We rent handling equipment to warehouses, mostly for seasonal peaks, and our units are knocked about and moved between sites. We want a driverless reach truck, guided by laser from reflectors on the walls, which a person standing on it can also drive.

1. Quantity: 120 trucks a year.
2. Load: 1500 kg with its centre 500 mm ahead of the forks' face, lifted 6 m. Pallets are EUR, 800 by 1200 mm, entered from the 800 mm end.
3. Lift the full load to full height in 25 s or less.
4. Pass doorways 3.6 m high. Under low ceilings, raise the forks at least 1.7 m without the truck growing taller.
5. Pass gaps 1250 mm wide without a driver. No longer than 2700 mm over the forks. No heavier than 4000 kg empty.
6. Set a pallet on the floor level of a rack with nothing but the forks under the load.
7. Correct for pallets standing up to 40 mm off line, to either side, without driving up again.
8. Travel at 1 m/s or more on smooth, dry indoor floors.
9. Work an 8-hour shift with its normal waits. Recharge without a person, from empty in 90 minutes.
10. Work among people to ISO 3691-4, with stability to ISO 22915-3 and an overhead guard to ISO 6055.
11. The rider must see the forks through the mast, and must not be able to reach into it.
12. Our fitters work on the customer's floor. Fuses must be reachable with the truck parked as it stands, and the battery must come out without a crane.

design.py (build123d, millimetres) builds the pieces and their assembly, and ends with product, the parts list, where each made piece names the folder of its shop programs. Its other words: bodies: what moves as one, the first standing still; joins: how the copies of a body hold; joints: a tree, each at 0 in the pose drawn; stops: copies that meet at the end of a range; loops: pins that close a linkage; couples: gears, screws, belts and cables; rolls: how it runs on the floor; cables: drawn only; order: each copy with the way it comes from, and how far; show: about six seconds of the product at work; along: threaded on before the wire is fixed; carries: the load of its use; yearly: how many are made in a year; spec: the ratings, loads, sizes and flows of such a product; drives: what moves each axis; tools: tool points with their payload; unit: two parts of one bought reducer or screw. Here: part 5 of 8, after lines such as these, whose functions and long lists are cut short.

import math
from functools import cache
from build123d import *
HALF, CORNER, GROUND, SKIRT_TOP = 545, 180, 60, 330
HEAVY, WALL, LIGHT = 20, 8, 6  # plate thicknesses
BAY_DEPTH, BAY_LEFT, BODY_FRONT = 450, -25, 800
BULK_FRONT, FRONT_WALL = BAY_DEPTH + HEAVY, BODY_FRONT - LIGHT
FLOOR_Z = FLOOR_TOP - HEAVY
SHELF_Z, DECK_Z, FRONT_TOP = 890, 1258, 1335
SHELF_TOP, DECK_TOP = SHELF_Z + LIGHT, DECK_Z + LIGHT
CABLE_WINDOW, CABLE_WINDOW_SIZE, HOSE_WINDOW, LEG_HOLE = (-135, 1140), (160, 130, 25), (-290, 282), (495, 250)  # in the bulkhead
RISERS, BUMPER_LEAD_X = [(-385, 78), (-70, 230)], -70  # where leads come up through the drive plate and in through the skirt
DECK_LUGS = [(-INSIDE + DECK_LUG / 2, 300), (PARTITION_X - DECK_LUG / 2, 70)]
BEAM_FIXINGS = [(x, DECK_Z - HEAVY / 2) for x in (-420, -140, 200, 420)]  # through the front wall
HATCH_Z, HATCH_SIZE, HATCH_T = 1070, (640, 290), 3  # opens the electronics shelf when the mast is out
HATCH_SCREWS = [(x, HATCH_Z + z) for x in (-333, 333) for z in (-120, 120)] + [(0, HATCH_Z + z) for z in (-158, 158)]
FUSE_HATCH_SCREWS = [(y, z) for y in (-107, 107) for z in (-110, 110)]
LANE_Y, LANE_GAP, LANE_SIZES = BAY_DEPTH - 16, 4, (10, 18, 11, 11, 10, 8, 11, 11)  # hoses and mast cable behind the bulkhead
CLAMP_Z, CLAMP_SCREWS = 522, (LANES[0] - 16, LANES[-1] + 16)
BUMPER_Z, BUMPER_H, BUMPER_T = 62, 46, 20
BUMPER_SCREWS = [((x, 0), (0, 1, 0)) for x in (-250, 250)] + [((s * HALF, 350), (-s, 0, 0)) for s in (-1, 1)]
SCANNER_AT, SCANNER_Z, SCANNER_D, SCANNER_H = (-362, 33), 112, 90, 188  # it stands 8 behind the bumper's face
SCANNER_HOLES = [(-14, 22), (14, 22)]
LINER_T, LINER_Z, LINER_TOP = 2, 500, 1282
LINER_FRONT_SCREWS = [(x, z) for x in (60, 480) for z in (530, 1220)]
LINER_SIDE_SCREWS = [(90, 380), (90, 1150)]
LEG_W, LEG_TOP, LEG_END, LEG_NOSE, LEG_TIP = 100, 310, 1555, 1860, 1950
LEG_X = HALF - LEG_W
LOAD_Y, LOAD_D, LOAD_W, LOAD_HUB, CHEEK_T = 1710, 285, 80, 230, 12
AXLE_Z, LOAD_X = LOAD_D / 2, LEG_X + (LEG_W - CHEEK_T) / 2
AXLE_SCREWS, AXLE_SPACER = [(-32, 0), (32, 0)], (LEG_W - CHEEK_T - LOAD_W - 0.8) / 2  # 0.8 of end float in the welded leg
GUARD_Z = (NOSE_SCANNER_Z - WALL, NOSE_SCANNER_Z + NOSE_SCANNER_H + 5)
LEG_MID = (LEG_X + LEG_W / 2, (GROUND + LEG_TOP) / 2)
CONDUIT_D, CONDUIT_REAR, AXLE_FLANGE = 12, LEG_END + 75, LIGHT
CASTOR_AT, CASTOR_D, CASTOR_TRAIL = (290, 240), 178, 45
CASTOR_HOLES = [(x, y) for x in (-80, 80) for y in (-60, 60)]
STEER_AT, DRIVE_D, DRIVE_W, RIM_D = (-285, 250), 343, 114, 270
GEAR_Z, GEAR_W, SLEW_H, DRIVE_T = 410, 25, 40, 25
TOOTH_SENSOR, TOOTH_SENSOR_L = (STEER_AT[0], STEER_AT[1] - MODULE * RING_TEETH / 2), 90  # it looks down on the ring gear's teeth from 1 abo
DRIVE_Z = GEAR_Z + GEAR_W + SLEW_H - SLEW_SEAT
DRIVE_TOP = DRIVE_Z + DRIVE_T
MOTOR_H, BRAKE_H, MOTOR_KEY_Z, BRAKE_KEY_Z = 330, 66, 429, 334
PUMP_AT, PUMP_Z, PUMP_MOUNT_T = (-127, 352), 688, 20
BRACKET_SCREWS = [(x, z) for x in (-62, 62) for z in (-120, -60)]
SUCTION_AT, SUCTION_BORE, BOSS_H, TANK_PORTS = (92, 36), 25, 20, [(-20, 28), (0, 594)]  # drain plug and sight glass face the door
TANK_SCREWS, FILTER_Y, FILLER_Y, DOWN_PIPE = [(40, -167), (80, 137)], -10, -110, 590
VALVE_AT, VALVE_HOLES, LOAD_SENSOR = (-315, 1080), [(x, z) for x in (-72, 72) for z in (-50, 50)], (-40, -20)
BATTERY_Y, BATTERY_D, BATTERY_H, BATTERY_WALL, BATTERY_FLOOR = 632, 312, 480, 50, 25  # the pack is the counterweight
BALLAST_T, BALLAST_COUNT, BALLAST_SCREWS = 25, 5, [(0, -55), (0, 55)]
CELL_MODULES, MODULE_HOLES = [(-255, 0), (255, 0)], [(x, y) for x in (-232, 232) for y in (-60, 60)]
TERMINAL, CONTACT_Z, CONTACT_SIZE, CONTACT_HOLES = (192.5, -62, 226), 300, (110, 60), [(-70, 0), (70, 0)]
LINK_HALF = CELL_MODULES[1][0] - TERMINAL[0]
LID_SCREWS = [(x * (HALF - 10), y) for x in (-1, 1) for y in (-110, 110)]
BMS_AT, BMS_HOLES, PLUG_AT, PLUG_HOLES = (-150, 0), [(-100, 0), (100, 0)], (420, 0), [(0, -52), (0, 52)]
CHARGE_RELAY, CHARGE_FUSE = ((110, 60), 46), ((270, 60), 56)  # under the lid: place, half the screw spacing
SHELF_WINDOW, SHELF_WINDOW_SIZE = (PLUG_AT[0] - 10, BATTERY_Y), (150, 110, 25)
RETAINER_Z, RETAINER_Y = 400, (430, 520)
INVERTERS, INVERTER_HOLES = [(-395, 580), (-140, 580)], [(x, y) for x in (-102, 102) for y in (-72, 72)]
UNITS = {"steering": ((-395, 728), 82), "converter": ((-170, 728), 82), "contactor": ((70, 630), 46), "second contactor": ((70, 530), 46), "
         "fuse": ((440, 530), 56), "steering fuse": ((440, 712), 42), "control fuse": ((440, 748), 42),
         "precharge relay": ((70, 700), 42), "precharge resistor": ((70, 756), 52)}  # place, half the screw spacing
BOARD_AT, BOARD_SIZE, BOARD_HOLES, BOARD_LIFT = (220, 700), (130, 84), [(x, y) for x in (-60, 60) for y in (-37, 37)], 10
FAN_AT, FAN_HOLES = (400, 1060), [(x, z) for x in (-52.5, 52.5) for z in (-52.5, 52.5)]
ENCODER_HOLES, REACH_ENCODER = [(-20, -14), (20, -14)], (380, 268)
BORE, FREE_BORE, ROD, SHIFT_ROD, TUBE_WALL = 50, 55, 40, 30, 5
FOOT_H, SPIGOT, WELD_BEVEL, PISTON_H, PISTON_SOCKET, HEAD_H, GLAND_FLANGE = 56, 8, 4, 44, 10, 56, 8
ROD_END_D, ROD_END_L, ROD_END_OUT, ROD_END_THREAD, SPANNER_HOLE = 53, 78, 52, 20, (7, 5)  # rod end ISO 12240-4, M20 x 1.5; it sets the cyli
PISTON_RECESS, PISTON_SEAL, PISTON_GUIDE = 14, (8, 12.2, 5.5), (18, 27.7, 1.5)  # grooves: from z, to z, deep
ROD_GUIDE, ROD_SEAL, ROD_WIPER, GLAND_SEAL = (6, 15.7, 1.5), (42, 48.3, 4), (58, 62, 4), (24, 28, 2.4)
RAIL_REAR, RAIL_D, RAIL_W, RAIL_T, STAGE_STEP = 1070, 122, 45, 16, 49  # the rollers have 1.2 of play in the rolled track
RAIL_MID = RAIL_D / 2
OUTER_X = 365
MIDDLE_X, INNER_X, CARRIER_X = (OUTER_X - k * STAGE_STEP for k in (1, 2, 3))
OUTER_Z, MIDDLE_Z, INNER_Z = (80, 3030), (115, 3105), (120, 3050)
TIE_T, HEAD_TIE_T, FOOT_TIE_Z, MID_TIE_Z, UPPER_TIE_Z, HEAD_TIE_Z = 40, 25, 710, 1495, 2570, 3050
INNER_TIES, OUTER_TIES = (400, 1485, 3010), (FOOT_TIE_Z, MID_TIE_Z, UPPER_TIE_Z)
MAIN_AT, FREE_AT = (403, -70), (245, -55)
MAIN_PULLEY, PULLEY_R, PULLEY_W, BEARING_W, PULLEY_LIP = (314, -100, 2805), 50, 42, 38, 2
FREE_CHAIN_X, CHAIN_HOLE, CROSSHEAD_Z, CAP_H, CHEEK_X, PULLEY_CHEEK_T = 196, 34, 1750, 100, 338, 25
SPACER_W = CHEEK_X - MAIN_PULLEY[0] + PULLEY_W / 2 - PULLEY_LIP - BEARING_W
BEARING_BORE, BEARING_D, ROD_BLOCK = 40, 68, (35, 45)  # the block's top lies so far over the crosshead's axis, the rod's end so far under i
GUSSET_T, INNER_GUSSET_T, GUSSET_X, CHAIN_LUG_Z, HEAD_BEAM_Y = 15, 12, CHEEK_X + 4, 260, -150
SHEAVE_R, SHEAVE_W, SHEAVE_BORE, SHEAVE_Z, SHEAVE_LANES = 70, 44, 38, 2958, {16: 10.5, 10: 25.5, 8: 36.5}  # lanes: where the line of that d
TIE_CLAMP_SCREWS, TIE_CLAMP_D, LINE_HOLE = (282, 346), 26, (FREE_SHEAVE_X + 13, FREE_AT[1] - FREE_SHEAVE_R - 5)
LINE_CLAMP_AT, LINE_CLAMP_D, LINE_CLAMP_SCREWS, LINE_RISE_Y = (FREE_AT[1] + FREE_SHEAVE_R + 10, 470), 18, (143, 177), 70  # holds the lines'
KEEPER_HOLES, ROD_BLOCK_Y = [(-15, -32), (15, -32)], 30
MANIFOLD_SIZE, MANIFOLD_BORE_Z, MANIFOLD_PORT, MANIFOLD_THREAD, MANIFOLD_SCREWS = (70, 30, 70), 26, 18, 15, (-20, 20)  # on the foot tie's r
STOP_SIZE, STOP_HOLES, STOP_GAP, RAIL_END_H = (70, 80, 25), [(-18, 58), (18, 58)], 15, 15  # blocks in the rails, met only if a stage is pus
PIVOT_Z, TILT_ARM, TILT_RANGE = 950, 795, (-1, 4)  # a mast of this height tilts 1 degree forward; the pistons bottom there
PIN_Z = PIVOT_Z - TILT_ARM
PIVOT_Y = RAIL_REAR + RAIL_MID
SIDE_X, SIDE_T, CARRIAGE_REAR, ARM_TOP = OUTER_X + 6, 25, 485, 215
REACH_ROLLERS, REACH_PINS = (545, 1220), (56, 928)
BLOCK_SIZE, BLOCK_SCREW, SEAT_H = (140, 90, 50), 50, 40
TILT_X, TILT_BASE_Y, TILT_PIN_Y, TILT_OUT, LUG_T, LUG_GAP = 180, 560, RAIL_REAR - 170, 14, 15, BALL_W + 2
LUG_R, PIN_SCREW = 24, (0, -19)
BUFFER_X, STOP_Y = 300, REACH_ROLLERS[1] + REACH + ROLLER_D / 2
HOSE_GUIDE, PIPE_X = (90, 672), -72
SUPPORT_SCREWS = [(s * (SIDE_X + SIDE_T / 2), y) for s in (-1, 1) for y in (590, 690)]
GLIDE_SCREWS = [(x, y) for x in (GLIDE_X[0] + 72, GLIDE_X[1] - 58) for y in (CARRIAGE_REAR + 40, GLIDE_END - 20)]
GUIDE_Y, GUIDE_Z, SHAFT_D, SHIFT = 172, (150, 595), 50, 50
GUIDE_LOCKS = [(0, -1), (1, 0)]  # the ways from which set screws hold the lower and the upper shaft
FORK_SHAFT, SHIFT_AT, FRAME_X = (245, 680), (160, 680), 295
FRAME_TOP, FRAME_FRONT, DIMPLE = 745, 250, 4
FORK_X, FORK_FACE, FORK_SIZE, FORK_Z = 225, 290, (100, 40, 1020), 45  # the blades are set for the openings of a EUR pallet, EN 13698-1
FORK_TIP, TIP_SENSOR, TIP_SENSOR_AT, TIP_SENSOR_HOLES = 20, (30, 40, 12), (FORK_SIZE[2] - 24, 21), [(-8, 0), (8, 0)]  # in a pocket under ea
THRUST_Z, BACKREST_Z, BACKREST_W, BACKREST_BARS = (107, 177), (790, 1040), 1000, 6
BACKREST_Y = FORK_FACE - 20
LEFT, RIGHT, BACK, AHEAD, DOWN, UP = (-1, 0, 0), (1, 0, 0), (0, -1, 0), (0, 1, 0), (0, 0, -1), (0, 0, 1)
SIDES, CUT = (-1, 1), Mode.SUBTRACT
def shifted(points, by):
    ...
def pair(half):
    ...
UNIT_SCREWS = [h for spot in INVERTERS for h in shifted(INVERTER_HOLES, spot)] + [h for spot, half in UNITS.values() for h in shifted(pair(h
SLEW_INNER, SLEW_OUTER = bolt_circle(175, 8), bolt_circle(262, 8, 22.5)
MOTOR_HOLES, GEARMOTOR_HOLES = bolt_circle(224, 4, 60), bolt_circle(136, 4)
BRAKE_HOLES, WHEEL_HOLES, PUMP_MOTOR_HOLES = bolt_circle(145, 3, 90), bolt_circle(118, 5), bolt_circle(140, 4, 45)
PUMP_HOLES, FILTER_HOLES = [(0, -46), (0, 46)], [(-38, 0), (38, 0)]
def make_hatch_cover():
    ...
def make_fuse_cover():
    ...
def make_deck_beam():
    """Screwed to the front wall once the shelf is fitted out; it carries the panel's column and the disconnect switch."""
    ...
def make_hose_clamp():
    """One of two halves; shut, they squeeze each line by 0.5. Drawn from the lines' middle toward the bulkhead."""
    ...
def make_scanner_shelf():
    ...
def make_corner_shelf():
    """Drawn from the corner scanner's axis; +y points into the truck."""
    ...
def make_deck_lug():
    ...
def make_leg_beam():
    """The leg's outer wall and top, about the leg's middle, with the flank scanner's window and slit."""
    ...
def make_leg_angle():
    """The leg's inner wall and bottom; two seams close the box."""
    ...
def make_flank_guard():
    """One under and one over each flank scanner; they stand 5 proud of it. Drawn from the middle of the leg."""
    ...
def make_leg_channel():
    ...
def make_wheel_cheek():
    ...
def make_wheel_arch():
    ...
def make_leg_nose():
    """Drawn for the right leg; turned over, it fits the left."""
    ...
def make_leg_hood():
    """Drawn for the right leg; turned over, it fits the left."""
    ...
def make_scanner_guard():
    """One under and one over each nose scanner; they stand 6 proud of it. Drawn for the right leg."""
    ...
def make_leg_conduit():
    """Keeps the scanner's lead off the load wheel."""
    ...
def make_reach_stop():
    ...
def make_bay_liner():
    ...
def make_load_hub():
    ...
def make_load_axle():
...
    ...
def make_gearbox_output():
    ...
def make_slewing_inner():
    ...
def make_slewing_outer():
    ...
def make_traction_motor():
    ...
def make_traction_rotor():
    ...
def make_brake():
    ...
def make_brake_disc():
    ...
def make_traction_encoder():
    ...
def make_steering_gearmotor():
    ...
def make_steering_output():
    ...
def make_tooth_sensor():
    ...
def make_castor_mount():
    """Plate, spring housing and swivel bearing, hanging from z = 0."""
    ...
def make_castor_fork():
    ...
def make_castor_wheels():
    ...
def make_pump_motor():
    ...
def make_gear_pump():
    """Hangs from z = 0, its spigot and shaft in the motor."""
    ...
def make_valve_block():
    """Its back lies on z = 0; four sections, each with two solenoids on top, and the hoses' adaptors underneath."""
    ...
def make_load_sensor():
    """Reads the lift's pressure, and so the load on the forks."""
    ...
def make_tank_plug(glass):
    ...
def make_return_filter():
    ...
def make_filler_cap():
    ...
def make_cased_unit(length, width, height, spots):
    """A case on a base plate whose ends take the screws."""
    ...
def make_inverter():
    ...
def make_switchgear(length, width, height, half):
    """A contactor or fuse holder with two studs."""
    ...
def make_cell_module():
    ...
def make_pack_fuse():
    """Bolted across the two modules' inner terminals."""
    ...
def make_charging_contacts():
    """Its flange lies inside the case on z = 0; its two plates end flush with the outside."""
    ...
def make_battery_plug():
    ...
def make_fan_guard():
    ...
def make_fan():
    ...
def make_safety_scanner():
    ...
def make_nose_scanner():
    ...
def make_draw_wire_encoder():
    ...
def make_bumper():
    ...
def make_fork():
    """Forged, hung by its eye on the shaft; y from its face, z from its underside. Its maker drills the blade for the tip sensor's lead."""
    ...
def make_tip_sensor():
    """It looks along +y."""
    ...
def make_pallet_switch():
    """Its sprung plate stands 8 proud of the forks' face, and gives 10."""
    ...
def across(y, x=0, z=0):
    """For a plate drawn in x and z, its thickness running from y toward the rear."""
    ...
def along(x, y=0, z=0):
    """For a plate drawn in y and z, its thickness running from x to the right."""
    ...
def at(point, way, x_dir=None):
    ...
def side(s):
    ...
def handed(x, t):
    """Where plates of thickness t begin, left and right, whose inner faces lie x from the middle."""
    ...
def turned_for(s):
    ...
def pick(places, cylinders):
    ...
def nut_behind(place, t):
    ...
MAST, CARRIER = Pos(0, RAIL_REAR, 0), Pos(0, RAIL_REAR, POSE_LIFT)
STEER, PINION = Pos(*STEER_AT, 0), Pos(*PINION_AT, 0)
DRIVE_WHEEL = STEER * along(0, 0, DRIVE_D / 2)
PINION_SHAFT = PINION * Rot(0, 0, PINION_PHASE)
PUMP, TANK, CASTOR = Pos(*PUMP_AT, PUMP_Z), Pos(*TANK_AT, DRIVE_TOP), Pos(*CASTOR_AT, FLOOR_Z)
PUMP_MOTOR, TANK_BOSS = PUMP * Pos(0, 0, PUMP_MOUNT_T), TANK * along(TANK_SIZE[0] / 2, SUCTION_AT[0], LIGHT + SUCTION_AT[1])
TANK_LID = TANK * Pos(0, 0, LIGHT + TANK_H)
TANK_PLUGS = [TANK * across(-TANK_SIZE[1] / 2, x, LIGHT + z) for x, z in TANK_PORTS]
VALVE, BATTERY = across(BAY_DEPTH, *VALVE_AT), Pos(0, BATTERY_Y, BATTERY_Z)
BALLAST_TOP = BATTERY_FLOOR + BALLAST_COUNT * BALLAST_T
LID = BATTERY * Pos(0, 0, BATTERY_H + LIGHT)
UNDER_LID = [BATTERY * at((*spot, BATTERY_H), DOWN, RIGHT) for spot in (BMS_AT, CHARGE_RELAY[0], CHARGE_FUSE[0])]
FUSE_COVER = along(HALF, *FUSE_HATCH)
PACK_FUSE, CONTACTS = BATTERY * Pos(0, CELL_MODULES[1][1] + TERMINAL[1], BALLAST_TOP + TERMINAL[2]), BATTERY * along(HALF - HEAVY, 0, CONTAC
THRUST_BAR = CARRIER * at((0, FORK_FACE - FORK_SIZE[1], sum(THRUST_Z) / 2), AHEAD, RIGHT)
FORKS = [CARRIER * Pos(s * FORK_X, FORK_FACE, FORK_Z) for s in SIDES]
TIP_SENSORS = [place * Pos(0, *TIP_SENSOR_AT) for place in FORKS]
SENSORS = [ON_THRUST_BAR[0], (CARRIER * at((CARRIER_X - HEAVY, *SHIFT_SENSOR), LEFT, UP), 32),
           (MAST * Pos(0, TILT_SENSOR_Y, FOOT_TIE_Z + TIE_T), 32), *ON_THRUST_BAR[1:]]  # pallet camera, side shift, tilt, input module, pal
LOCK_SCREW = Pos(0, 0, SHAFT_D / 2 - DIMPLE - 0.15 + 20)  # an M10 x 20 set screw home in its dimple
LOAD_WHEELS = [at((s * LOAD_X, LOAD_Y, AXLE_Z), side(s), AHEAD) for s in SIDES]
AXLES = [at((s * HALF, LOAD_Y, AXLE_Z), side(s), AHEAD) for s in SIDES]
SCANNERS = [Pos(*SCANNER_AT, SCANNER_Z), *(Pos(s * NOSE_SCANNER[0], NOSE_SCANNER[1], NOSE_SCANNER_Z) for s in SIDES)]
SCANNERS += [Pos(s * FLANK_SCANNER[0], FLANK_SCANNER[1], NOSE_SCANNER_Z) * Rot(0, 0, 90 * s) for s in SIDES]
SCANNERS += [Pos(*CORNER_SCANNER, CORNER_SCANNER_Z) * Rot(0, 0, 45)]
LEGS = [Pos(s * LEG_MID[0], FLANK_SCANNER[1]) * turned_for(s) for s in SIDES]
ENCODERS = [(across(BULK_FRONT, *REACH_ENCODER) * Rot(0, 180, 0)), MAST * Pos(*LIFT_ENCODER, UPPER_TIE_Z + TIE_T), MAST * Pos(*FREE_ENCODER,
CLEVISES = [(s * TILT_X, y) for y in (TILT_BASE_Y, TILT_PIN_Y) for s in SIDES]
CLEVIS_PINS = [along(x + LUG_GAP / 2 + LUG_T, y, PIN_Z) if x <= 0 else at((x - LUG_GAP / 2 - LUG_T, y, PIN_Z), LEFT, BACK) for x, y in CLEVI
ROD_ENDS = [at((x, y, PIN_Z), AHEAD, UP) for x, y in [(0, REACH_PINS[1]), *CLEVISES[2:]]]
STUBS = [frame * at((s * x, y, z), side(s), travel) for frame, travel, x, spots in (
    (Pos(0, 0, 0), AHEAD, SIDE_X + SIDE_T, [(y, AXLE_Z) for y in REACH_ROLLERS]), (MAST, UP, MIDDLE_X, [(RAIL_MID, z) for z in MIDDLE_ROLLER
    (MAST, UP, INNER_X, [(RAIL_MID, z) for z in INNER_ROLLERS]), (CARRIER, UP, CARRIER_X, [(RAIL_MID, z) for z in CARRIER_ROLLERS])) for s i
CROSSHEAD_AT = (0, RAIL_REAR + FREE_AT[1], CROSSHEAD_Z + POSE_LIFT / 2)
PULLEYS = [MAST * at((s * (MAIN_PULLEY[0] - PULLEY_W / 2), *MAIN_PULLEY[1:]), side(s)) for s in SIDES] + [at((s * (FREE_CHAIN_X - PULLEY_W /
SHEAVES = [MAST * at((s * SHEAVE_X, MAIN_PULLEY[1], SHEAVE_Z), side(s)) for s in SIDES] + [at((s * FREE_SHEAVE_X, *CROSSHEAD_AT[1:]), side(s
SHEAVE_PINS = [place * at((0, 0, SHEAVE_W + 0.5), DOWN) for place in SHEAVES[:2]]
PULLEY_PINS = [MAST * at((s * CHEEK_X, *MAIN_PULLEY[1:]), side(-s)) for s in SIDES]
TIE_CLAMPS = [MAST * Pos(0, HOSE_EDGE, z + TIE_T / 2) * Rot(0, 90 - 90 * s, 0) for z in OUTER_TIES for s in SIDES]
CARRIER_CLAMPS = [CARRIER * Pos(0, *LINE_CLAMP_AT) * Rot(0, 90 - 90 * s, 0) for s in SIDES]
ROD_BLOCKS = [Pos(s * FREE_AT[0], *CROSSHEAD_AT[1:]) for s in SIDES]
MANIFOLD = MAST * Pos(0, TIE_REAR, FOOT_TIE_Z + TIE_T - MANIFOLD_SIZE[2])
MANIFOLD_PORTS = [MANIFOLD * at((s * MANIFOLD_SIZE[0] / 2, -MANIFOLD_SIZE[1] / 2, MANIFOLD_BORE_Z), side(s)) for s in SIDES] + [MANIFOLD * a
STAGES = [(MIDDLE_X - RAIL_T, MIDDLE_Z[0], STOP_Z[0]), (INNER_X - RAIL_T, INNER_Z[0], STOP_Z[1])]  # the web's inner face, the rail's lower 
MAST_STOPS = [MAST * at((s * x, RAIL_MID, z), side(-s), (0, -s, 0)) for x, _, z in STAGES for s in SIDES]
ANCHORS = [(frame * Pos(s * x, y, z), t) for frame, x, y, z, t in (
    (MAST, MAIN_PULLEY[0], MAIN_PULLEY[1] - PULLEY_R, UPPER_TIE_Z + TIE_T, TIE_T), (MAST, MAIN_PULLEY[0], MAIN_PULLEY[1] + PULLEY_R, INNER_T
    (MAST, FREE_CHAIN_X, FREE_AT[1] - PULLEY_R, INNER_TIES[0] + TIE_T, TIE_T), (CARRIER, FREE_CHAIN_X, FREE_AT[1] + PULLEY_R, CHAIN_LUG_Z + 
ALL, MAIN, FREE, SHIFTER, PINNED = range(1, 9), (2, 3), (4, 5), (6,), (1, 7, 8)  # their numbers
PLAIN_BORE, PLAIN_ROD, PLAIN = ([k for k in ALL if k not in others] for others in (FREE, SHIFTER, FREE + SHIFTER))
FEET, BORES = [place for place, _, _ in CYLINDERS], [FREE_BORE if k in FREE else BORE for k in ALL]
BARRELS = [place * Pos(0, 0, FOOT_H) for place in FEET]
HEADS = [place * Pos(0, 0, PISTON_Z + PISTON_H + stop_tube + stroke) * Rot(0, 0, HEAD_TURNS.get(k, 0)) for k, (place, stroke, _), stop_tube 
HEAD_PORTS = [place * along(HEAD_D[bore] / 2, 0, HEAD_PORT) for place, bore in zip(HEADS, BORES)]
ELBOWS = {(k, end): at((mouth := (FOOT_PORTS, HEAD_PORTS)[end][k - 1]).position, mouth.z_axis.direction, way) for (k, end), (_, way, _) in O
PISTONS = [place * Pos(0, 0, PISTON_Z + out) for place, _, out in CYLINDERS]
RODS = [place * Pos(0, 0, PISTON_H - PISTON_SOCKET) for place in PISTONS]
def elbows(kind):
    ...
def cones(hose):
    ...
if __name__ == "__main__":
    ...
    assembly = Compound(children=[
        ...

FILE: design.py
        Pos(0, 0, SCANNER_Z - WALL) * make_scanner_shelf(),  # Scanner shelf-1
        SCANNERS[5] * Pos(0, 0, -WALL) * make_corner_shelf(),  # Corner shelf-1
        *[Pos(x, y, DECK_Z) * Rot(0, 0, 90) * make_deck_lug() for x, y in DECK_LUGS],  # Deck lug
        Pos(0, 0, DECK_Z - HEAVY) * make_deck_beam(),  # Deck beam-1
        *[at((x, BODY_FRONT, z), AHEAD) * make_button_screw(8, 20) for x, z in BEAM_FIXINGS],  # Beam screw

        across(BODY_FRONT + HATCH_T, 0, HATCH_Z) * make_hatch_cover(),  # Hatch cover-1
        *[at((x, BODY_FRONT + HATCH_T, z), AHEAD) * make_button_screw(6, 10) for x, z in HATCH_SCREWS],  # Hatch screw
        FUSE_COVER * make_fuse_cover(),  # Fuse cover-1
        *[FUSE_COVER * Pos(y, z, HATCH_T) * make_button_screw(6, 10) for y, z in FUSE_HATCH_SCREWS],  # Fuse cover screw
        *[Pos(0, LANE_Y, CLAMP_Z) * Rot(turn, 0, 0) * make_hose_clamp() for turn in (0, 180)],  # Hose clamp
        *[across(2 * LANE_Y - BAY_DEPTH, x, CLAMP_Z) * make_ring(6.4, 18, 0, 1.6) for x in CLAMP_SCREWS],  # Clamp washer
        *[across(2 * LANE_Y - BAY_DEPTH - 1.6, x, CLAMP_Z) * make_cap_screw(6, 50) for x in CLAMP_SCREWS],  # Clamp screw
        *[Pos(x, y, DRIVE_Z) * make_grommet(30, 26, DRIVE_T) for x, y in RISERS],  # Riser grommet
        *[across(BULK_FRONT, x, LEG_HOLE[1]) * make_grommet(30, 26, HEAVY) for x, _ in pair(LEG_HOLE[0])],  # Leg grommet
        across(BULK_FRONT, *CABLE_WINDOW) * make_edge_trim(*CABLE_WINDOW_SIZE, HEAVY),  # Window trim-1
        Pos(*SHELF_WINDOW, SHELF_Z) * make_edge_trim(*SHELF_WINDOW_SIZE, LIGHT),  # Shelf trim-1
        *[place * across(0, 0, LEG_MID[1]) * make_leg_beam() for place in LEGS],  # Leg beam
        *[place * across(0, 0, LEG_MID[1]) * make_leg_angle() for place in LEGS],  # Leg angle
        *[place * Pos(0, 0, z) * make_flank_guard() for place in LEGS for z in GUARD_Z],  # Flank guard
        *[at((s * LEG_X, BULK_FRONT, AXLE_Z), AHEAD, side(s)) * make_leg_channel() for s in SIDES],  # Leg channel
        *[along(x) * make_wheel_arch() for x in handed(LEG_X - CHEEK_T, CHEEK_T)],  # Wheel arch
        *[along(x) * make_wheel_cheek() for x in handed(HALF - CHEEK_T, CHEEK_T)],  # Wheel cheek
        *[across(LEG_NOSE + WALL * (s > 0), s * (LEG_X + LEG_W / 2), GROUND) * Rot(0, 90 - 90 * s, 0) * make_leg_nose() for s in SIDES],  # Leg nose
        *[place * make_leg_hood() for place in (Pos(0, 0, LEG_TOP) * Rot(0, 180, 0), Pos(0, 0, LEG_TOP - WALL))],  # Leg hood
        *[Pos(0, 0, z + WALL * (s < 0)) * Rot(0, 90 - 90 * s, 0) * make_scanner_guard() for s in SIDES for z in GUARD_Z],  # Scanner guard
        *[across(LEG_NOSE + WALL, x, LEG_TOP - WALL - CONDUIT_D / 2) * make_leg_conduit() for x, _ in pair(LEG_HOLE[0])],  # Leg conduit
        *[Pos(s * (LEG_X - RAIL_W + 14), STOP_Y + 20, AXLE_Z + RAIL_MID - RAIL_T - 60) * make_reach_stop() for s in SIDES],  # Reach stop
        *[Pos(s * (LEG_X - RAIL_W + 14), STOP_Y + 20, AXLE_Z + RAIL_MID) * make_cap_screw(12, 40) for s in SIDES],  # Stop screw
        *[at((x, BULK_FRONT, PIN_Z), AHEAD) * make_buffer() for x, _ in pair(BUFFER_X)],  # Reach buffer
        *[place * make_load_hub() for place in LOAD_WHEELS],  # Load hub
        *[place * make_tyre(LOAD_HUB, LOAD_D, LOAD_W) for place in LOAD_WHEELS],  # Load tyre
        *[place * Pos(0, 0, z) * make_sleeve(80, 60.05, 18) for place in LOAD_WHEELS for z in (-LOAD_W / 2, LOAD_W / 2 - 18)],  # Wheel bearing outer
        *[place * Pos(0, 0, z) * make_sleeve(60, 40, 18) for place in LOAD_WHEELS for z in (-LOAD_W / 2, LOAD_W / 2 - 18)],  # Wheel bearing inner
        *[place * Pos(0, 0, 18 - LOAD_W / 2) * make_axle_sleeve() for place in LOAD_WHEELS],  # Axle sleeve
        *[place * Pos(0, 0, z) * make_axle_spacer() for place in LOAD_WHEELS for z in (-LOAD_W / 2 - AXLE_SPACER, LOAD_W / 2)],  # Axle spacer
        *[place * make_load_axle() for place in AXLES],  # Load axle
        *[place * Pos(x, y, AXLE_FLANGE) * make_sunk_screw(8, 16) for place in AXLES for x, y in AXLE_SCREWS],  # Axle screw
        CASTOR * make_castor_mount(),  # Castor mount-1
        CASTOR * make_castor_fork(),  # Castor fork-1
        CASTOR * along(0, -CASTOR_TRAIL, CASTOR_D / 2 - FLOOR_Z) * make_castor_wheels(),  # Castor wheels-1
        *[CASTOR * at((x, y, -14), DOWN) * make_cap_screw(12, 30) for x, y in CASTOR_HOLES],  # Castor screw
        STEER * make_gearbox_case(),  # Gearbox case-1
        STEER * make_gearbox_input(),  # Gearbox input-1
        STEER * make_gearbox_layshaft(),  # Gearbox layshaft-1
        STEER * make_gearbox_output(),  # Gearbox output-1
        DRIVE_WHEEL * make_drive_rim(),  # Drive rim-1
        DRIVE_WHEEL * make_tyre(RIM_D, DRIVE_D, DRIVE_W),  # Drive tyre-1
        *[DRIVE_WHEEL * Pos(x, y, 10) * make_cap_screw(14, 35) for x, y in WHEEL_HOLES],  # Wheel bolt
        STEER * Pos(0, 0, GEAR_Z) * make_ring_gear(),  # Ring gear-1
        STEER * Pos(0, 0, GEAR_Z + GEAR_W) * make_slewing_inner(),  # Slewing inner ring-1
        STEER * Pos(0, 0, GEAR_Z + GEAR_W) * make_slewing_outer(),  # Slewing outer ring-1
        *[STEER * Pos(x, y, GEAR_Z + GEAR_W + SLEW_H - 16) * make_cap_screw(10, 70) for x, y in SLEW_INNER],  # Ring gear screw
        *[STEER * Pos(x, y, DRIVE_TOP) * make_sunk_screw(10, 50) for x, y in SLEW_OUTER],  # Slewing screw
        STEER * Pos(0, 0, DRIVE_TOP) * make_traction_motor(),  # Traction motor-1
        STEER * Pos(0, 0, DRIVE_TOP) * make_traction_rotor(),  # Traction rotor-1
        STEER * Pos(0, 0, MOTOR_KEY_Z) * make_key(8, 8, 7, 32),  # Motor key-1
        *[STEER * Pos(x, y, DRIVE_TOP + 16) * make_cap_screw(10, 35) for x, y in MOTOR_HOLES],  # Motor screw
        STEER * Pos(0, 0, DRIVE_TOP + MOTOR_H) * make_brake(),  # Traction brake-1
        STEER * Pos(0, 0, DRIVE_TOP + MOTOR_H) * make_brake_disc(),  # Brake disc-1
        STEER * Pos(0, 0, DRIVE_TOP + BRAKE_KEY_Z) * make_key(8, 8, 7, 25),  # Brake key-1
        *[STEER * Pos(x, y, DRIVE_TOP + MOTOR_H + BRAKE_H) * make_cap_screw(8, 80) for x, y in BRAKE_HOLES],  # Brake screw
        STEER * Pos(0, 0, DRIVE_TOP + MOTOR_H + BRAKE_H) * make_traction_encoder(),  # Traction encoder-1
        *[STEER * Pos(x, y, DRIVE_TOP + MOTOR_H + BRAKE_H + 4) * make_cap_screw(4, 12) for x, y in pair(36)],  # Encoder screw
        PINION * Pos(0, 0, DRIVE_TOP) * make_steering_gearmotor(),  # Steering gearmotor-1
        PINION_SHAFT * Pos(0, 0, DRIVE_TOP) * make_steering_output(),  # Steering output shaft-1
        *[PINION * Pos(x, y, DRIVE_TOP + 12) * make_cap_screw(8, 30) for x, y in GEARMOTOR_HOLES],  # Gearmotor screw
        Pos(*TOOTH_SENSOR, GEAR_Z + GEAR_W + 1) * make_tooth_sensor(),  # Ring gear sensor-1
        Pos(*TOOTH_SENSOR, DRIVE_TOP) * make_nut(12, 17, 4),  # Sensor nut-1
        PINION_SHAFT * Pos(0, 0, GEAR_Z - 2) * make_steering_pinion(),  # Steering pinion-1
        PINION * Pos(0, 0, GEAR_Z - 5) * make_ring(8.4, 30, 0, 3),  # Pinion washer-1
        PINION * at((0, 0, GEAR_Z - 5), DOWN) * make_cap_screw(8, 20),  # Pinion screw-1
        PUMP * make_pump_bracket(),  # Pump bracket-1
        *[PUMP * Pos(x, y) * make_rubber_mount() for x, y in PUMP_MOTOR_HOLES],  # Pump mount
        PUMP_MOTOR * make_pump_motor(),  # Pump motor-1
        PUMP_MOTOR * make_gear_pump(),  # Gear pump-1
        *[PUMP * at((x, y, -WALL), DOWN) * make_cap_screw(8, 16) for x, y in PUMP_MOTOR_HOLES],  # Pump motor screw
        *[PUMP_MOTOR * at((x, y, -18), DOWN) * make_cap_screw(8, 35) for x, y in PUMP_HOLES],  # Pump screw
        *[across(BAY_DEPTH - WALL, PUMP_AT[0] + x, PUMP_Z + z) * make_cap_screw(8, 25) for x, z in BRACKET_SCREWS],  # Bracket screw
        TANK * make_tank_base(),  # Tank base-1
        TANK * Pos(0, 0, LIGHT) * make_tank_shell(),  # Tank shell-1
        TANK_BOSS * make_suction_boss(),  # Suction boss-1
        *[place * make_tank_boss() for place in TANK_PLUGS],  # Tank boss
        TANK_PLUGS[0] * Pos(0, 0, BOSS_H) * make_tank_plug(False),  # Drain plug-1
        TANK_PLUGS[1] * Pos(0, 0, BOSS_H) * make_tank_plug(True),  # Sight glass-1
        TANK_BOSS * Pos(0, 0, BOSS_H) * make_fitting(36, 41, SUCTION_BORE),  # Suction fitting-1
        TANK_LID * make_tank_lid(),  # Tank lid-1
        *[TANK * Pos(x, y, LIGHT) * make_cap_screw(8, 20) for x, y in TANK_SCREWS],  # Tank screw
        TANK_LID * Pos(0, FILTER_Y, WALL) * make_return_filter(),  # Return filter-1
        *[TANK_LID * Pos(x, FILTER_Y, WALL + 8) * make_cap_screw(6, 16) for x, _ in FILTER_HOLES],  # Filter screw
        TANK_LID * Pos(0, FILLER_Y, WALL) * make_filler_cap(),  # Filler cap-1
        VALVE * make_valve_block(),  # Valve block-1
        VALVE * Pos(*LOAD_SENSOR, 78) * make_load_sensor(),  # Load sensor-1
        *[VALVE * Pos(x, y, 12) * make_cap_screw(8, 25) for x, y in VALVE_HOLES],  # Valve screw
        *[place * make_cylinder_foot() for place in pick(FEET, MAIN + SHIFTER)],  # Cylinder foot
        *[place * make_free_cylinder_foot() for place in pick(FEET, FREE)],  # Free cylinder foot
        *[place * make_cylinder_eye() for place in pick(FEET, PINNED)],  # Cylinder eye
        *[place * make_eye_bearing() for place in pick(FEET, PINNED)],  # Eye bearing
        *[place * make_bearing_ball() for place in pick(FEET, PINNED)],  # Eye bearing ball
        *[place * make_rod_end() for place in ROD_ENDS],  # Rod end
        *[place * make_bearing_ball() for place in ROD_ENDS],  # Rod end ball
        *[place * Pos(0, 0, -ROD_END_OUT) * make_nut(ROD_END_THREAD, 30, 10) for place in ROD_ENDS],  # Rod end nut
        BARRELS[0] * make_reach_barrel(),  # Reach barrel-1
        *[place * make_main_barrel() for place in BARRELS[1:3]],  # Main barrel
        *[place * make_free_barrel() for place in BARRELS[3:5]],  # Free barrel
        BARRELS[5] * make_short_barrel(),  # Short barrel-1
        *[place * make_tilt_barrel() for place in BARRELS[6:]],  # Tilt barrel
        *[place * make_cylinder_head() for place in pick(HEADS, PLAIN_BORE)],  # Cylinder head
        *[place * make_free_cylinder_head() for place in pick(HEADS, FREE)],  # Free cylinder head
        *[place * make_gland() for place in pick(HEADS, PLAIN)],  # Gland
        *[place * make_free_gland() for place in pick(HEADS, FREE)],  # Free gland
        HEADS[5] * make_shift_gland(),  # Shift gland-1
        *[place * make_piston() for place in pick(PISTONS, PLAIN)],  # Piston
        *[place * make_free_piston() for place in pick(PISTONS, FREE)],  # Free piston
        PISTONS[5] * make_shift_piston(),  # Shift piston-1
        PISTONS[0] * Pos(0, 0, PISTON_H) * make_reach_stop_tube(),  # Reach stop tube-1
        *[place * Pos(0, 0, PISTON_H) * make_main_stop_tube() for place in pick(PISTONS, MAIN)],  # Main stop tube
        *[place * Pos(0, 0, PISTON_H) * make_free_stop_tube() for place in pick(PISTONS, FREE)],  # Free stop tube
        RODS[0] * make_reach_rod(),  # Reach rod-1
        *[place * make_main_rod() for place in RODS[1:3]],  # Main rod
        *[place * make_free_rod() for place in RODS[3:5]],  # Free rod
        RODS[5] * make_shift_rod(),  # Shift rod-1
        *[place * make_tilt_rod() for place in RODS[6:]],  # Tilt rod
        *[place * at((0, 0, PISTON_RECESS), DOWN) * make_ring(12.7, 18, 0, 1.5) for place in PISTONS],  # Piston screw seal
        *[place * at((0, 0, PISTON_RECESS - 1.5), DOWN) * make_cap_screw(12, 40) for place in PISTONS],  # Piston screw
        *[place * make_piston_seal(BORE) for place in pick(PISTONS, PLAIN_BORE)],  # Piston seal
        *[place * make_piston_seal(FREE_BORE) for place in pick(PISTONS, FREE)],  # Free piston seal
        *[place * make_guide_ring(BORE - 2 * PISTON_GUIDE[2], PISTON_GUIDE) for place in pick(PISTONS, PLAIN_BORE)],  # Piston guide
        *[place * make_guide_ring(FREE_BORE - 2 * PISTON_GUIDE[2], PISTON_GUIDE) for place in pick(PISTONS, FREE)],  # Free piston guide
        *[place * Pos(0, 0, GLAND_SEAL[0] + 2) * make_o_ring(BORE + 2, 3) for place in pick(HEADS, PLAIN_BORE)],  # Gland seal
        *[place * Pos(0, 0, GLAND_SEAL[0] + 2) * make_o_ring(FREE_BORE + 2, 3) for place in pick(HEADS, FREE)],  # Free gland seal
        *[place * make_guide_ring(ROD, ROD_GUIDE) for place in pick(HEADS, PLAIN_ROD)],  # Rod guide
        HEADS[5] * make_guide_ring(SHIFT_ROD, ROD_GUIDE),  # Shift rod guide-1
        *[place * make_rod_seal(ROD) for place in pick(HEADS, PLAIN_ROD)],  # Rod seal
        HEADS[5] * make_rod_seal(SHIFT_ROD),  # Shift rod seal-1
        *[place * Pos(0, 0, ROD_WIPER[0]) * make_wiper(ROD) for place in pick(HEADS, PLAIN_ROD)],  # Rod wiper
        HEADS[5] * Pos(0, 0, ROD_WIPER[0]) * make_wiper(SHIFT_ROD),  # Shift rod wiper-1
        MANIFOLD * make_lift_manifold(),  # Lift manifold-1
        *[MANIFOLD * across(-MANIFOLD_SIZE[1], x, MANIFOLD_SIZE[2] - TIE_T / 2) * make_cap_screw(6, 40) for x in MANIFOLD_SCREWS],  # Manifold screw
        *[place * make_adaptor(16) for place in MANIFOLD_PORTS[:2]],  # Hose fitting
        MANIFOLD_PORTS[2] * make_adaptor(18),  # Supply fitting-1
        *[place * make_elbow(16, RIGHT, UP) for place in elbows("Burst valve")],  # Burst valve
        *[place * make_elbow(16, RIGHT) for place in elbows("Elbow burst valve")],  # Elbow burst valve
        ELBOWS[7, 0] * make_elbow(11, RIGHT),  # Tilt burst valve-1
        ELBOWS[8, 0] * make_elbow(11, RIGHT, LEFT),  # Tee burst valve-1
        *[place * make_elbow(11, RIGHT) for place in elbows("Elbow fitting")],  # Elbow fitting
        ELBOWS[8, 1] * make_elbow(11, RIGHT, LEFT),  # Tee fitting-1
        *[place * make_hose_end(10) for place in cones(10)],  # Hose end DN5
        *[place * make_hose_end(11) for place in cones(11)],  # Hose end DN6
        *[place * make_hose_end(16) for place in cones(16)],  # Hose end DN10
        *[place * make_hose_end(18) for place in cones(18)],  # Hose end DN12
        *[place * make_breather() for place in HEAD_PORTS[1:5]],  # Breather
        *[place * at((0, 0, -TIE_T), DOWN) * make_cap_screw(12, 55) for place in FEET[1:5]],  # Lift foot screw
        *[MAST * Pos(s * MAIN_AT[0], MAIN_AT[1], HEAD_TIE_Z + HEAD_TIE_T + CAP_H) * make_cap_screw(12, 50) for s in SIDES],  # Main rod screw
        FEET[5] * at((0, 0, -HEAVY), DOWN) * make_cap_screw(12, 35),  # Shift foot screw-1
        CARRIER * along(FRAME_X + HEAVY, *SHIFT_AT) * make_sunk_screw(12, 40),  # Shift rod screw-1
        Pos(0, 0, GROUND) * make_carriage_floor(),  # Carriage floor-1
        *[along(x) * make_carriage_side() for x in handed(SIDE_X, SIDE_T)],  # Carriage side
        across(CARRIAGE_REAR + HEAVY) * make_carriage_wall(),  # Carriage wall-1
        *[along(x, REACH_PINS[0], PIN_Z) * make_skirt_lug() for x in handed(LUG_GAP / 2, LUG_T)],  # Skirt lug
        *[along(x, REACH_PINS[1], PIN_Z) * make_rod_lug() for x in handed(LUG_GAP / 2, LUG_T)],  # Rod lug
        *[along(x + dx, y, PIN_Z) * make_clevis_lug() for x, y in CLEVISES for dx in handed(LUG_GAP / 2, LUG_T)],  # Clevis lug
        *[place * make_clevis_pin() for place in CLEVIS_PINS],  # Clevis pin
        *[place * Pos(*PIN_SCREW, 6) * make_cap_screw(6, 20) for place in CLEVIS_PINS],  # Pin screw
        *[at((s * (SIDE_X + BLOCK_SIZE[2] / 2), PIVOT_Y, PIVOT_Z - BLOCK_SIZE[1] / 2), UP, AHEAD) * make_pivot_seat() for s in SIDES],  # Pivot seat
        *[along(x, PIVOT_Y, PIVOT_Z) * make_pivot_block() for x in handed(SIDE_X, BLOCK_SIZE[2])],  # Pivot block
        *[along(x, PIVOT_Y, PIVOT_Z) * make_pivot_bush() for x in handed(SIDE_X, BLOCK_SIZE[2])],  # Pivot bush
        *[Pos(s * (SIDE_X + BLOCK_SIZE[2] / 2), PIVOT_Y, PIVOT_Z + BLOCK_SIZE[1] / 2) * make_grease_nipple() for s in SIDES],  # Grease nipple
        *[Pos(s * (SIDE_X + BLOCK_SIZE[2] / 2), PIVOT_Y + y, PIVOT_Z + BLOCK_SIZE[1] / 2) * make_cap_screw(16, 120) for s in SIDES for y, _ in pair(BLOCK_SCREW)],  # Pivot screw
        Pos(0, 0, ARM_TOP) * make_support_plate(),  # Support plate-1
        Pos(0, 0, ARM_TOP + LIGHT) * make_glide_plate(),  # Glide plate-1
        *[Pos(x, y, ARM_TOP + 2 * LIGHT) * make_sunk_screw(5, 12) for x, y in GLIDE_SCREWS],  # Glide screw
        Pos(*HOSE_GUIDE, ARM_TOP + LIGHT) * make_hose_guide(),  # Hose guide-1
        *[Pos(x, y, ARM_TOP + LIGHT) * make_cap_screw(8, 20) for x, y in SUPPORT_SCREWS],  # Support screw
        *[place * make_roller_stub() for place in STUBS],  # Roller stub
        *[place * make_side_roller() for place in STUBS],  # Side roller
        *[place * make_track_roller() for place in STUBS],  # Track roller
        MAST * Pos(0, 0, GROUND) * make_mast_foot(),  # Mast foot-1
        *[MAST * Pos(s * OUTER_X, RAIL_MID, OUTER_Z[0]) * turned_for(s) * make_outer_rail() for s in SIDES],  # Outer rail
        *[at((s * OUTER_X, PIVOT_Y, PIVOT_Z), side(s)) * make_trunnion() for s in SIDES],  # Trunnion
        MAST * Pos(0, 0, FOOT_TIE_Z) * make_foot_tie(),  # Foot tie-1
        MAST * Pos(0, 0, MID_TIE_Z) * make_mast_tie(),  # Mast tie-1
        MAST * Pos(0, 0, UPPER_TIE_Z) * make_mast_tie(),  # Upper mast tie-1
        *[place * make_tie_clamp() for place in TIE_CLAMPS],  # Tie clamp
        *[place * across(-TIE_CLAMP_D, x) * make_ring(6.4, 18, 0, 1.6) for place in TIE_CLAMPS for x in TIE_CLAMP_SCREWS],  # Tie clamp washer
        *[place * across(-TIE_CLAMP_D - 1.6, x) * make_cap_screw(6, 40) for place in TIE_CLAMPS for x in TIE_CLAMP_SCREWS],  # Tie clamp screw
        *[MAST * along(x, 0, z) * make_mast_gusset() for inner, z in ((OUTER_X - GUSSET_T, FOOT_TIE_Z), (GUSSET_X, UPPER_TIE_Z)) for x in handed(inner, GUSSET_T)],  # Mast gusset
        *[MAST * along(x, 0, INNER_TIES[0]) * make_tie_gusset() for x in handed(INNER_X - RAIL_W, INNER_GUSSET_T)],  # Tie gusset
        *[MAST * at((s * (GUSSET_X + GUSSET_T), -109 + s * LIGHT / 2, UPPER_TIE_Z), (0, -s, 0), side(s)) * make_hose_guard() for s in SIDES],  # Hose guard
        *[MAST * Pos(s * MIDDLE_X, RAIL_MID, MIDDLE_Z[0]) * turned_for(s) * make_middle_rail() for s in SIDES],  # Middle rail
        MAST * Pos(0, 0, MIDDLE_Z[0]) * make_middle_foot(),  # Middle foot-1
        MAST * Pos(0, 0, HEAD_TIE_Z) * make_head_tie(),  # Head tie-1
        MAST * across(HEAD_BEAM_Y, 0, HEAD_TIE_Z + HEAD_TIE_T) * make_head_beam(),  # Head beam-1
        *[MAST * Pos(s * MAIN_AT[0], MAIN_AT[1], HEAD_TIE_Z + HEAD_TIE_T) * make_rod_cap() for s in SIDES],  # Rod cap
        *[MAST * along(x, *MAIN_PULLEY[1:]) * make_pulley_cheek() for x in handed(CHEEK_X, PULLEY_CHEEK_T)],  # Pulley cheek
        *[place * make_chain_pulley() for place in PULLEYS],  # Chain pulley
        *[place * Pos(0, 0, PULLEY_LIP) * make_sleeve(BEARING_D, 54.05, BEARING_W) for place in PULLEYS],  # Pulley bearing outer
        *[place * Pos(0, 0, PULLEY_LIP) * make_sleeve(54, BEARING_BORE, BEARING_W, 1) for place in PULLEYS],  # Pulley bearing inner
        *[place * Pos(0, 0, PULLEY_LIP + BEARING_W) * make_pulley_spacer() for place in PULLEYS[2:]],  # Pulley spacer
        *[place * make_pulley_pin() for place in PULLEY_PINS],  # Pulley pin
        *[place * Pos(0, 0, SPACER_W + BEARING_W) * make_end_washer() for place in PULLEY_PINS],  # End washer
        *[place * Pos(0, 0, SPACER_W + BEARING_W + 6) * make_sunk_screw(8, 20) for place in PULLEY_PINS],  # Pulley screw
        *[place * make_hose_sheave() for place in SHEAVES[:2]],  # Hose sheave
        *[place * make_crosshead_sheave() for place in SHEAVES[2:]],  # Crosshead sheave
        *[place * make_sheave_pin() for place in SHEAVE_PINS],  # Sheave pin
        *[place * Pos(0, 0, SHEAVE_W + 4) * make_sunk_screw(12, 70) for place in SHEAVE_PINS],  # Sheave screw
        *[MAST * Pos(s * INNER_X, RAIL_MID, INNER_Z[0]) * turned_for(s) * make_inner_rail() for s in SIDES],  # Inner rail
        MAST * Pos(0, 0, INNER_TIES[0]) * make_inner_foot(),  # Inner foot-1
        *[MAST * Pos(0, 0, z) * make_inner_tie() for z in INNER_TIES[1:]],  # Inner tie
        *[MAST * Pos(s * LINE_HOLE[0], LINE_HOLE[1], z) * turned_for(s) * make_line_bush() for z in INNER_TIES[:2] for s in SIDES],  # Line bush
        *[MAST * Pos(s * x, RAIL_MID, z) * turned_for(s) * make_rail_end() for x, z, _ in STAGES for s in SIDES],  # Rail end
        *[place * make_mast_stop() for place in MAST_STOPS],  # Mast stop
        *[place * Pos(y, z, STOP_SIZE[2]) * make_sunk_screw(12, 40) for place in MAST_STOPS for y, z in STOP_HOLES],  # Mast stop screw

        along(*CROSSHEAD_AT) * make_crosshead(),  # Crosshead-1
        *[place * make_rod_block() for place in ROD_BLOCKS],  # Rod block
        *[place * across(-ROD_BLOCK_Y - LIGHT / 2) * Rot(0, 90 - 90 * s, 0) * make_line_keeper() for place, s in zip(ROD_BLOCKS, SIDES)],  # Line keeper
        *[place * across(-ROD_BLOCK_Y - LIGHT, x, z) * make_cap_screw(6, 16) for place in ROD_BLOCKS for x, z in KEEPER_HOLES],  # Keeper screw
        *[Pos(s * FREE_AT[0], CROSSHEAD_AT[1], CROSSHEAD_AT[2] + ROD_BLOCK[0]) * make_cap_screw(12, 100) for s in SIDES],  # Crosshead screw
        *[place * make_chain_anchor() for place, _ in ANCHORS],  # Chain anchor
        *[nut * make_nut(16, 24, 14.8) for place, t in ANCHORS for nut in (place, nut_behind(place, t))],  # Anchor nut
        CARRIER * along(-CARRIER_X) * make_left_carrier_plate(),  # Left carrier plate-1
        CARRIER * along(CARRIER_X - HEAVY) * make_right_carrier_plate(),  # Right carrier plate-1
        *[CARRIER * across(120, 0, z) * make_carrier_tie() for z in (175, 655)],  # Carrier tie
        *[CARRIER * place * make_chain_lug() for place in (Pos(0, 0, CHAIN_LUG_Z + HEAVY) * Rot(0, 180, 0), Pos(0, 0, CHAIN_LUG_Z))],  # Chain lug
        *[place * make_clamp_bar() for place in CARRIER_CLAMPS],  # Clamp bar
        *[place * make_carrier_clamp() for place in CARRIER_CLAMPS],  # Carrier clamp
        *[place * across(-LINE_CLAMP_D, x) * make_ring(5.3, 10, 0, 1) for place in CARRIER_CLAMPS for x in LINE_CLAMP_SCREWS],  # Carrier clamp washer
        *[place * across(-LINE_CLAMP_D - 1, x) * make_cap_screw(5, 30) for place in CARRIER_CLAMPS for x in LINE_CLAMP_SCREWS],  # Carrier clamp screw
        *[CARRIER * at((0, GUIDE_Y, z), RIGHT, (0, *way)) * make_guide_shaft() for z, way in zip(GUIDE_Z, GUIDE_LOCKS)],  # Guide shaft
        *[CARRIER * at((s * (CARRIER_X - HEAVY / 2), GUIDE_Y, z), (0, *way)) * LOCK_SCREW * make_set_screw(10, 20) for z, way in zip(GUIDE_Z, GUIDE_LOCKS) for s in SIDES],  # Guide set screw
        *[CARRIER * along(x) * make_frame_plate() for x in handed(FRAME_X, HEAVY)],  # Frame plate
        *[CARRIER * along(x, GUIDE_Y, z) * make_shift_bush() for x in handed(FRAME_X, HEAVY) for z in GUIDE_Z],  # Shift bush
        *[CARRIER * at((x, FRAME_FRONT, z), AHEAD) * make_grease_nipple() for x, _ in pair(FRAME_X + HEAVY / 2) for z in GUIDE_Z],  # Shift grease nipple
        THRUST_BAR * make_thrust_bar(),  # Thrust bar-1
        *[CARRIER * Pos(s * (FRAME_X + HEAVY / 2), BACKREST_Y, FRAME_TOP) * make_backrest_post() for s in SIDES],  # Backrest post
        CARRIER * Pos(0, BACKREST_Y, BACKREST_Z[0]) * make_backrest_bar(),  # Backrest bar-1
        CARRIER * Pos(0, BACKREST_Y, BACKREST_Z[0] + 15) * make_backrest_hoop(),  # Backrest hoop-1
        *[CARRIER * Pos((k - (BACKREST_BARS - 1) / 2) * BACKREST_W / (BACKREST_BARS + 1), BACKREST_Y, BACKREST_Z[0] + 15) * make_backrest_rod() for k in range(BACKREST_BARS)],  # Backrest rod
        CARRIER * along(0, *FORK_SHAFT) * make_fork_shaft(),  # Fork shaft-1
        *[CARRIER * at((s * (FRAME_X + HEAVY / 2), *FORK_SHAFT), AHEAD) * LOCK_SCREW * make_set_screw(10, 20) for s in SIDES],  # Shaft set screw
        *[place * make_fork() for place in FORKS],  # Fork
        *[place * make_tip_sensor() for place in TIP_SENSORS],  # Fork tip sensor
        *[place * at((x, y, 0), DOWN) * make_sunk_screw(4, 16) for place in TIP_SENSORS for x, y in TIP_SENSOR_HOLES],  # Tip sensor screw
        *[CARRIER * Pos(s * FORK_X, FORK_SHAFT[0], FORK_SHAFT[1] + SHAFT_D / 2 + 19.98) * make_set_screw(12, 20) for s in SIDES],  # Fork lock screw
        SENSORS[0][0] * make_cased_unit(116, 56, 26, pair(48)),  # Pallet camera-1
        SENSORS[1][0] * make_cased_unit(84, 50, 28, pair(32)),  # Shift sensor-1
        SENSORS[2][0] * make_cased_unit(84, 46, 24, pair(32)),  # Tilt sensor-1
        SENSORS[3][0] * make_cased_unit(84, 46, 24, pair(32)),  # Fork input module-1
        SENSORS[4][0] * make_pallet_switch(),  # Pallet switch-1
        *[place * Pos(x, 0, 5) * make_cap_screw(6, 16) for place, half in SENSORS for x, _ in pair(half)],  # Sensor screw
        *[place * make_draw_wire_encoder() for place in ENCODERS],  # Draw-wire encoder
        *[ENCODERS[0] * at((x, y, -HEAVY), DOWN) * make_cap_screw(6, 30) for x, y in ENCODER_HOLES],  # Draw-wire screw
        *[place * at((x, y, -TIE_T), DOWN) * make_cap_screw(6, 50) for place in ENCODERS[1:] for x, y in ENCODER_HOLES],  # Lift encoder screw
        SCANNERS[0] * make_safety_scanner(),  # Safety scanner-1
        *[place * make_nose_scanner() for place in SCANNERS[1:3]],  # Nose scanner
        *[place * make_nose_scanner() for place in SCANNERS[3:5]],  # Flank scanner
        SCANNERS[5] * make_nose_scanner(),  # Corner scanner-1
        *[place * at((x, y, -WALL), DOWN) * make_button_screw(6, 20) for place in SCANNERS for x, y in SCANNER_HOLES],  # Scanner screw
        Pos(0, 0, BUMPER_Z) * make_bumper(),  # Bumper-1
        *[at((*spot, BUMPER_Z + BUMPER_H / 2), -Vector(way)) * Pos(0, 0, 5) * make_button_screw(6, 20) for spot, way in BUMPER_SCREWS],  # Bumper screw
        BATTERY * make_battery_floor(),  # Battery floor-1
        BATTERY * along(-HALF) * make_battery_end(),  # Battery end-1
        BATTERY * along(HALF - HEAVY) * make_battery_contact_end(),  # Battery contact end-1
        CONTACTS * make_charging_contacts(),  # Charging contacts-1
        *[CONTACTS * at((x, y, -6), DOWN) * make_cap_screw(6, 20) for x, y in CONTACT_HOLES],  # Contact screw
        *[BATTERY * across(y) * make_battery_side() for y in (BATTERY_WALL - BATTERY_D / 2, BATTERY_D / 2)],  # Battery side
        *[BATTERY * Pos(0, 0, BATTERY_FLOOR + k * BALLAST_T) * make_ballast_plate() for k in range(BALLAST_COUNT)],  # Ballast plate
        *[BATTERY * Pos(x, y, BALLAST_TOP) * make_cap_screw(12, 140) for x, y in BALLAST_SCREWS],  # Ballast screw
        *[BATTERY * Pos(x, y, BALLAST_TOP) * make_cell_module() for x, y in CELL_MODULES],  # Cell module
        PACK_FUSE * make_pack_fuse(),  # Pack fuse-1
        *[PACK_FUSE * Pos(x, 0) * make_ring(8.4, 24, 0, 4) for x, _ in pair(LINK_HALF + 2 * TERMINAL[0])],  # Cable lug
        *[PACK_FUSE * Pos(x, 0, 4) * make_cap_screw(8, 16) for x, _ in pair(LINK_HALF) + pair(LINK_HALF + 2 * TERMINAL[0])],  # Terminal screw
        *[BATTERY * Pos(x, y, BALLAST_TOP + 8) * make_cap_screw(8, 25) for spot in CELL_MODULES for x, y in shifted(MODULE_HOLES, spot)],  # Module screw
        BATTERY * Pos(0, 0, BATTERY_H) * make_battery_lid(),  # Battery lid-1
        *[LID * Pos(x, y) * make_cap_screw(8, 20) for x, y in LID_SCREWS],  # Lid screw
        UNDER_LID[0] * make_cased_unit(220, 130, 70, BMS_HOLES),  # Battery management unit-1
        UNDER_LID[1] * make_switchgear(110, 60, 55, CHARGE_RELAY[1]),  # Charge relay-1
        UNDER_LID[2] * make_switchgear(130, 40, 32, CHARGE_FUSE[1]),  # Charge fuse-1
        LID * Pos(*PLUG_AT) * make_battery_plug(),  # Battery plug-1
        *[place * Pos(x, y, 5) * make_cap_screw(6, 12) for place, spots in zip([*UNDER_LID, LID * Pos(*PLUG_AT)], (BMS_HOLES, pair(CHARGE_RELAY[1]), pair(CHARGE_FUSE[1]), PLUG_HOLES)) for x, y in spots],  # Battery unit screw
        *[along(x, sum(RETAINER_Y) / 2, RETAINER_Z) * make_battery_retainer() for x in handed(HALF, WALL)],  # Battery retainer
        *[at((s * (HALF + WALL), y, RETAINER_Z), side(s)) * make_button_screw(8, 16) for s in SIDES for y in RETAINER_Y],  # Retainer screw
        *[Pos(*spot, SHELF_TOP) * make_inverter() for spot in INVERTERS],  # Inverter
        Pos(*UNITS["steering"][0], SHELF_TOP) * make_cased_unit(184, 110, 50, pair(UNITS["steering"][1])),  # Steering controller-1
        Pos(*UNITS["converter"][0], SHELF_TOP) * make_cased_unit(184, 100, 55, pair(UNITS["converter"][1])),  # Converter-1
        *[Pos(*UNITS[name][0], SHELF_TOP) * make_switchgear(110, 66, 95, UNITS[name][1]) for name in ("contactor", "second contactor")],  # Main contactor
        Pos(*UNITS["fuse"][0], SHELF_TOP) * make_switchgear(130, 40, 32, UNITS["fuse"][1]),  # Main fuse-1
        Pos(*UNITS["steering fuse"][0], SHELF_TOP) * make_switchgear(100, 30, 24, UNITS["steering fuse"][1]),  # Steering fuse-1
        Pos(*UNITS["control fuse"][0], SHELF_TOP) * make_switchgear(100, 30, 24, UNITS["control fuse"][1]),  # Control fuse-1
        Pos(*UNITS["precharge relay"][0], SHELF_TOP) * make_switchgear(100, 36, 45, UNITS["precharge relay"][1]),  # Precharge relay-1
        Pos(*UNITS["precharge resistor"][0], SHELF_TOP) * make_switchgear(120, 46, 26, UNITS["precharge resistor"][1]),  # Precharge resistor-1
        Pos(*UNITS["safety"][0], SHELF_TOP) * make_cased_unit(180, 100, 95, pair(UNITS["safety"][1])),  # Safety controller-1
        *[Pos(x, y, SHELF_TOP + 5) * make_cap_screw(6, 12) for x, y in UNIT_SCREWS],  # Unit screw
        Pos(*BOARD_AT, SHELF_TOP + BOARD_LIFT) * make_valve_driver_board(),  # Valve driver board-1
        *[Pos(x, y, SHELF_TOP) * make_spacer(3, 5.5, BOARD_LIFT, 6) for x, y in shifted(BOARD_HOLES, BOARD_AT)],  # Board spacer
        *[Pos(x, y, SHELF_TOP + BOARD_LIFT + 1.6) * make_cap_screw(3, 6) for x, y in shifted(BOARD_HOLES, BOARD_AT)],  # Board screw
        across(FRONT_WALL, *FAN_AT) * make_fan(),  # Cooling fan-1
        across(FRONT_WALL - 25, *FAN_AT) * make_fan_guard(),  # Fan guard-1
        *[across(FRONT_WALL - 29, x, z) * make_cap_screw(4, 35) for x, z in shifted(FAN_HOLES, FAN_AT)],  # Fan screw
        Pos(0, 0, 0) * make_bay_liner(),  # Bay liner-1
        *[place * make_button_screw(6, 10) for place in [across(BAY_DEPTH - LINER_T, x, z) for x, z in LINER_FRONT_SCREWS] + [along(BAY_LEFT + LINER_T, y, z) for y, z in LINER_SIDE_SCREWS]],  # Liner screw
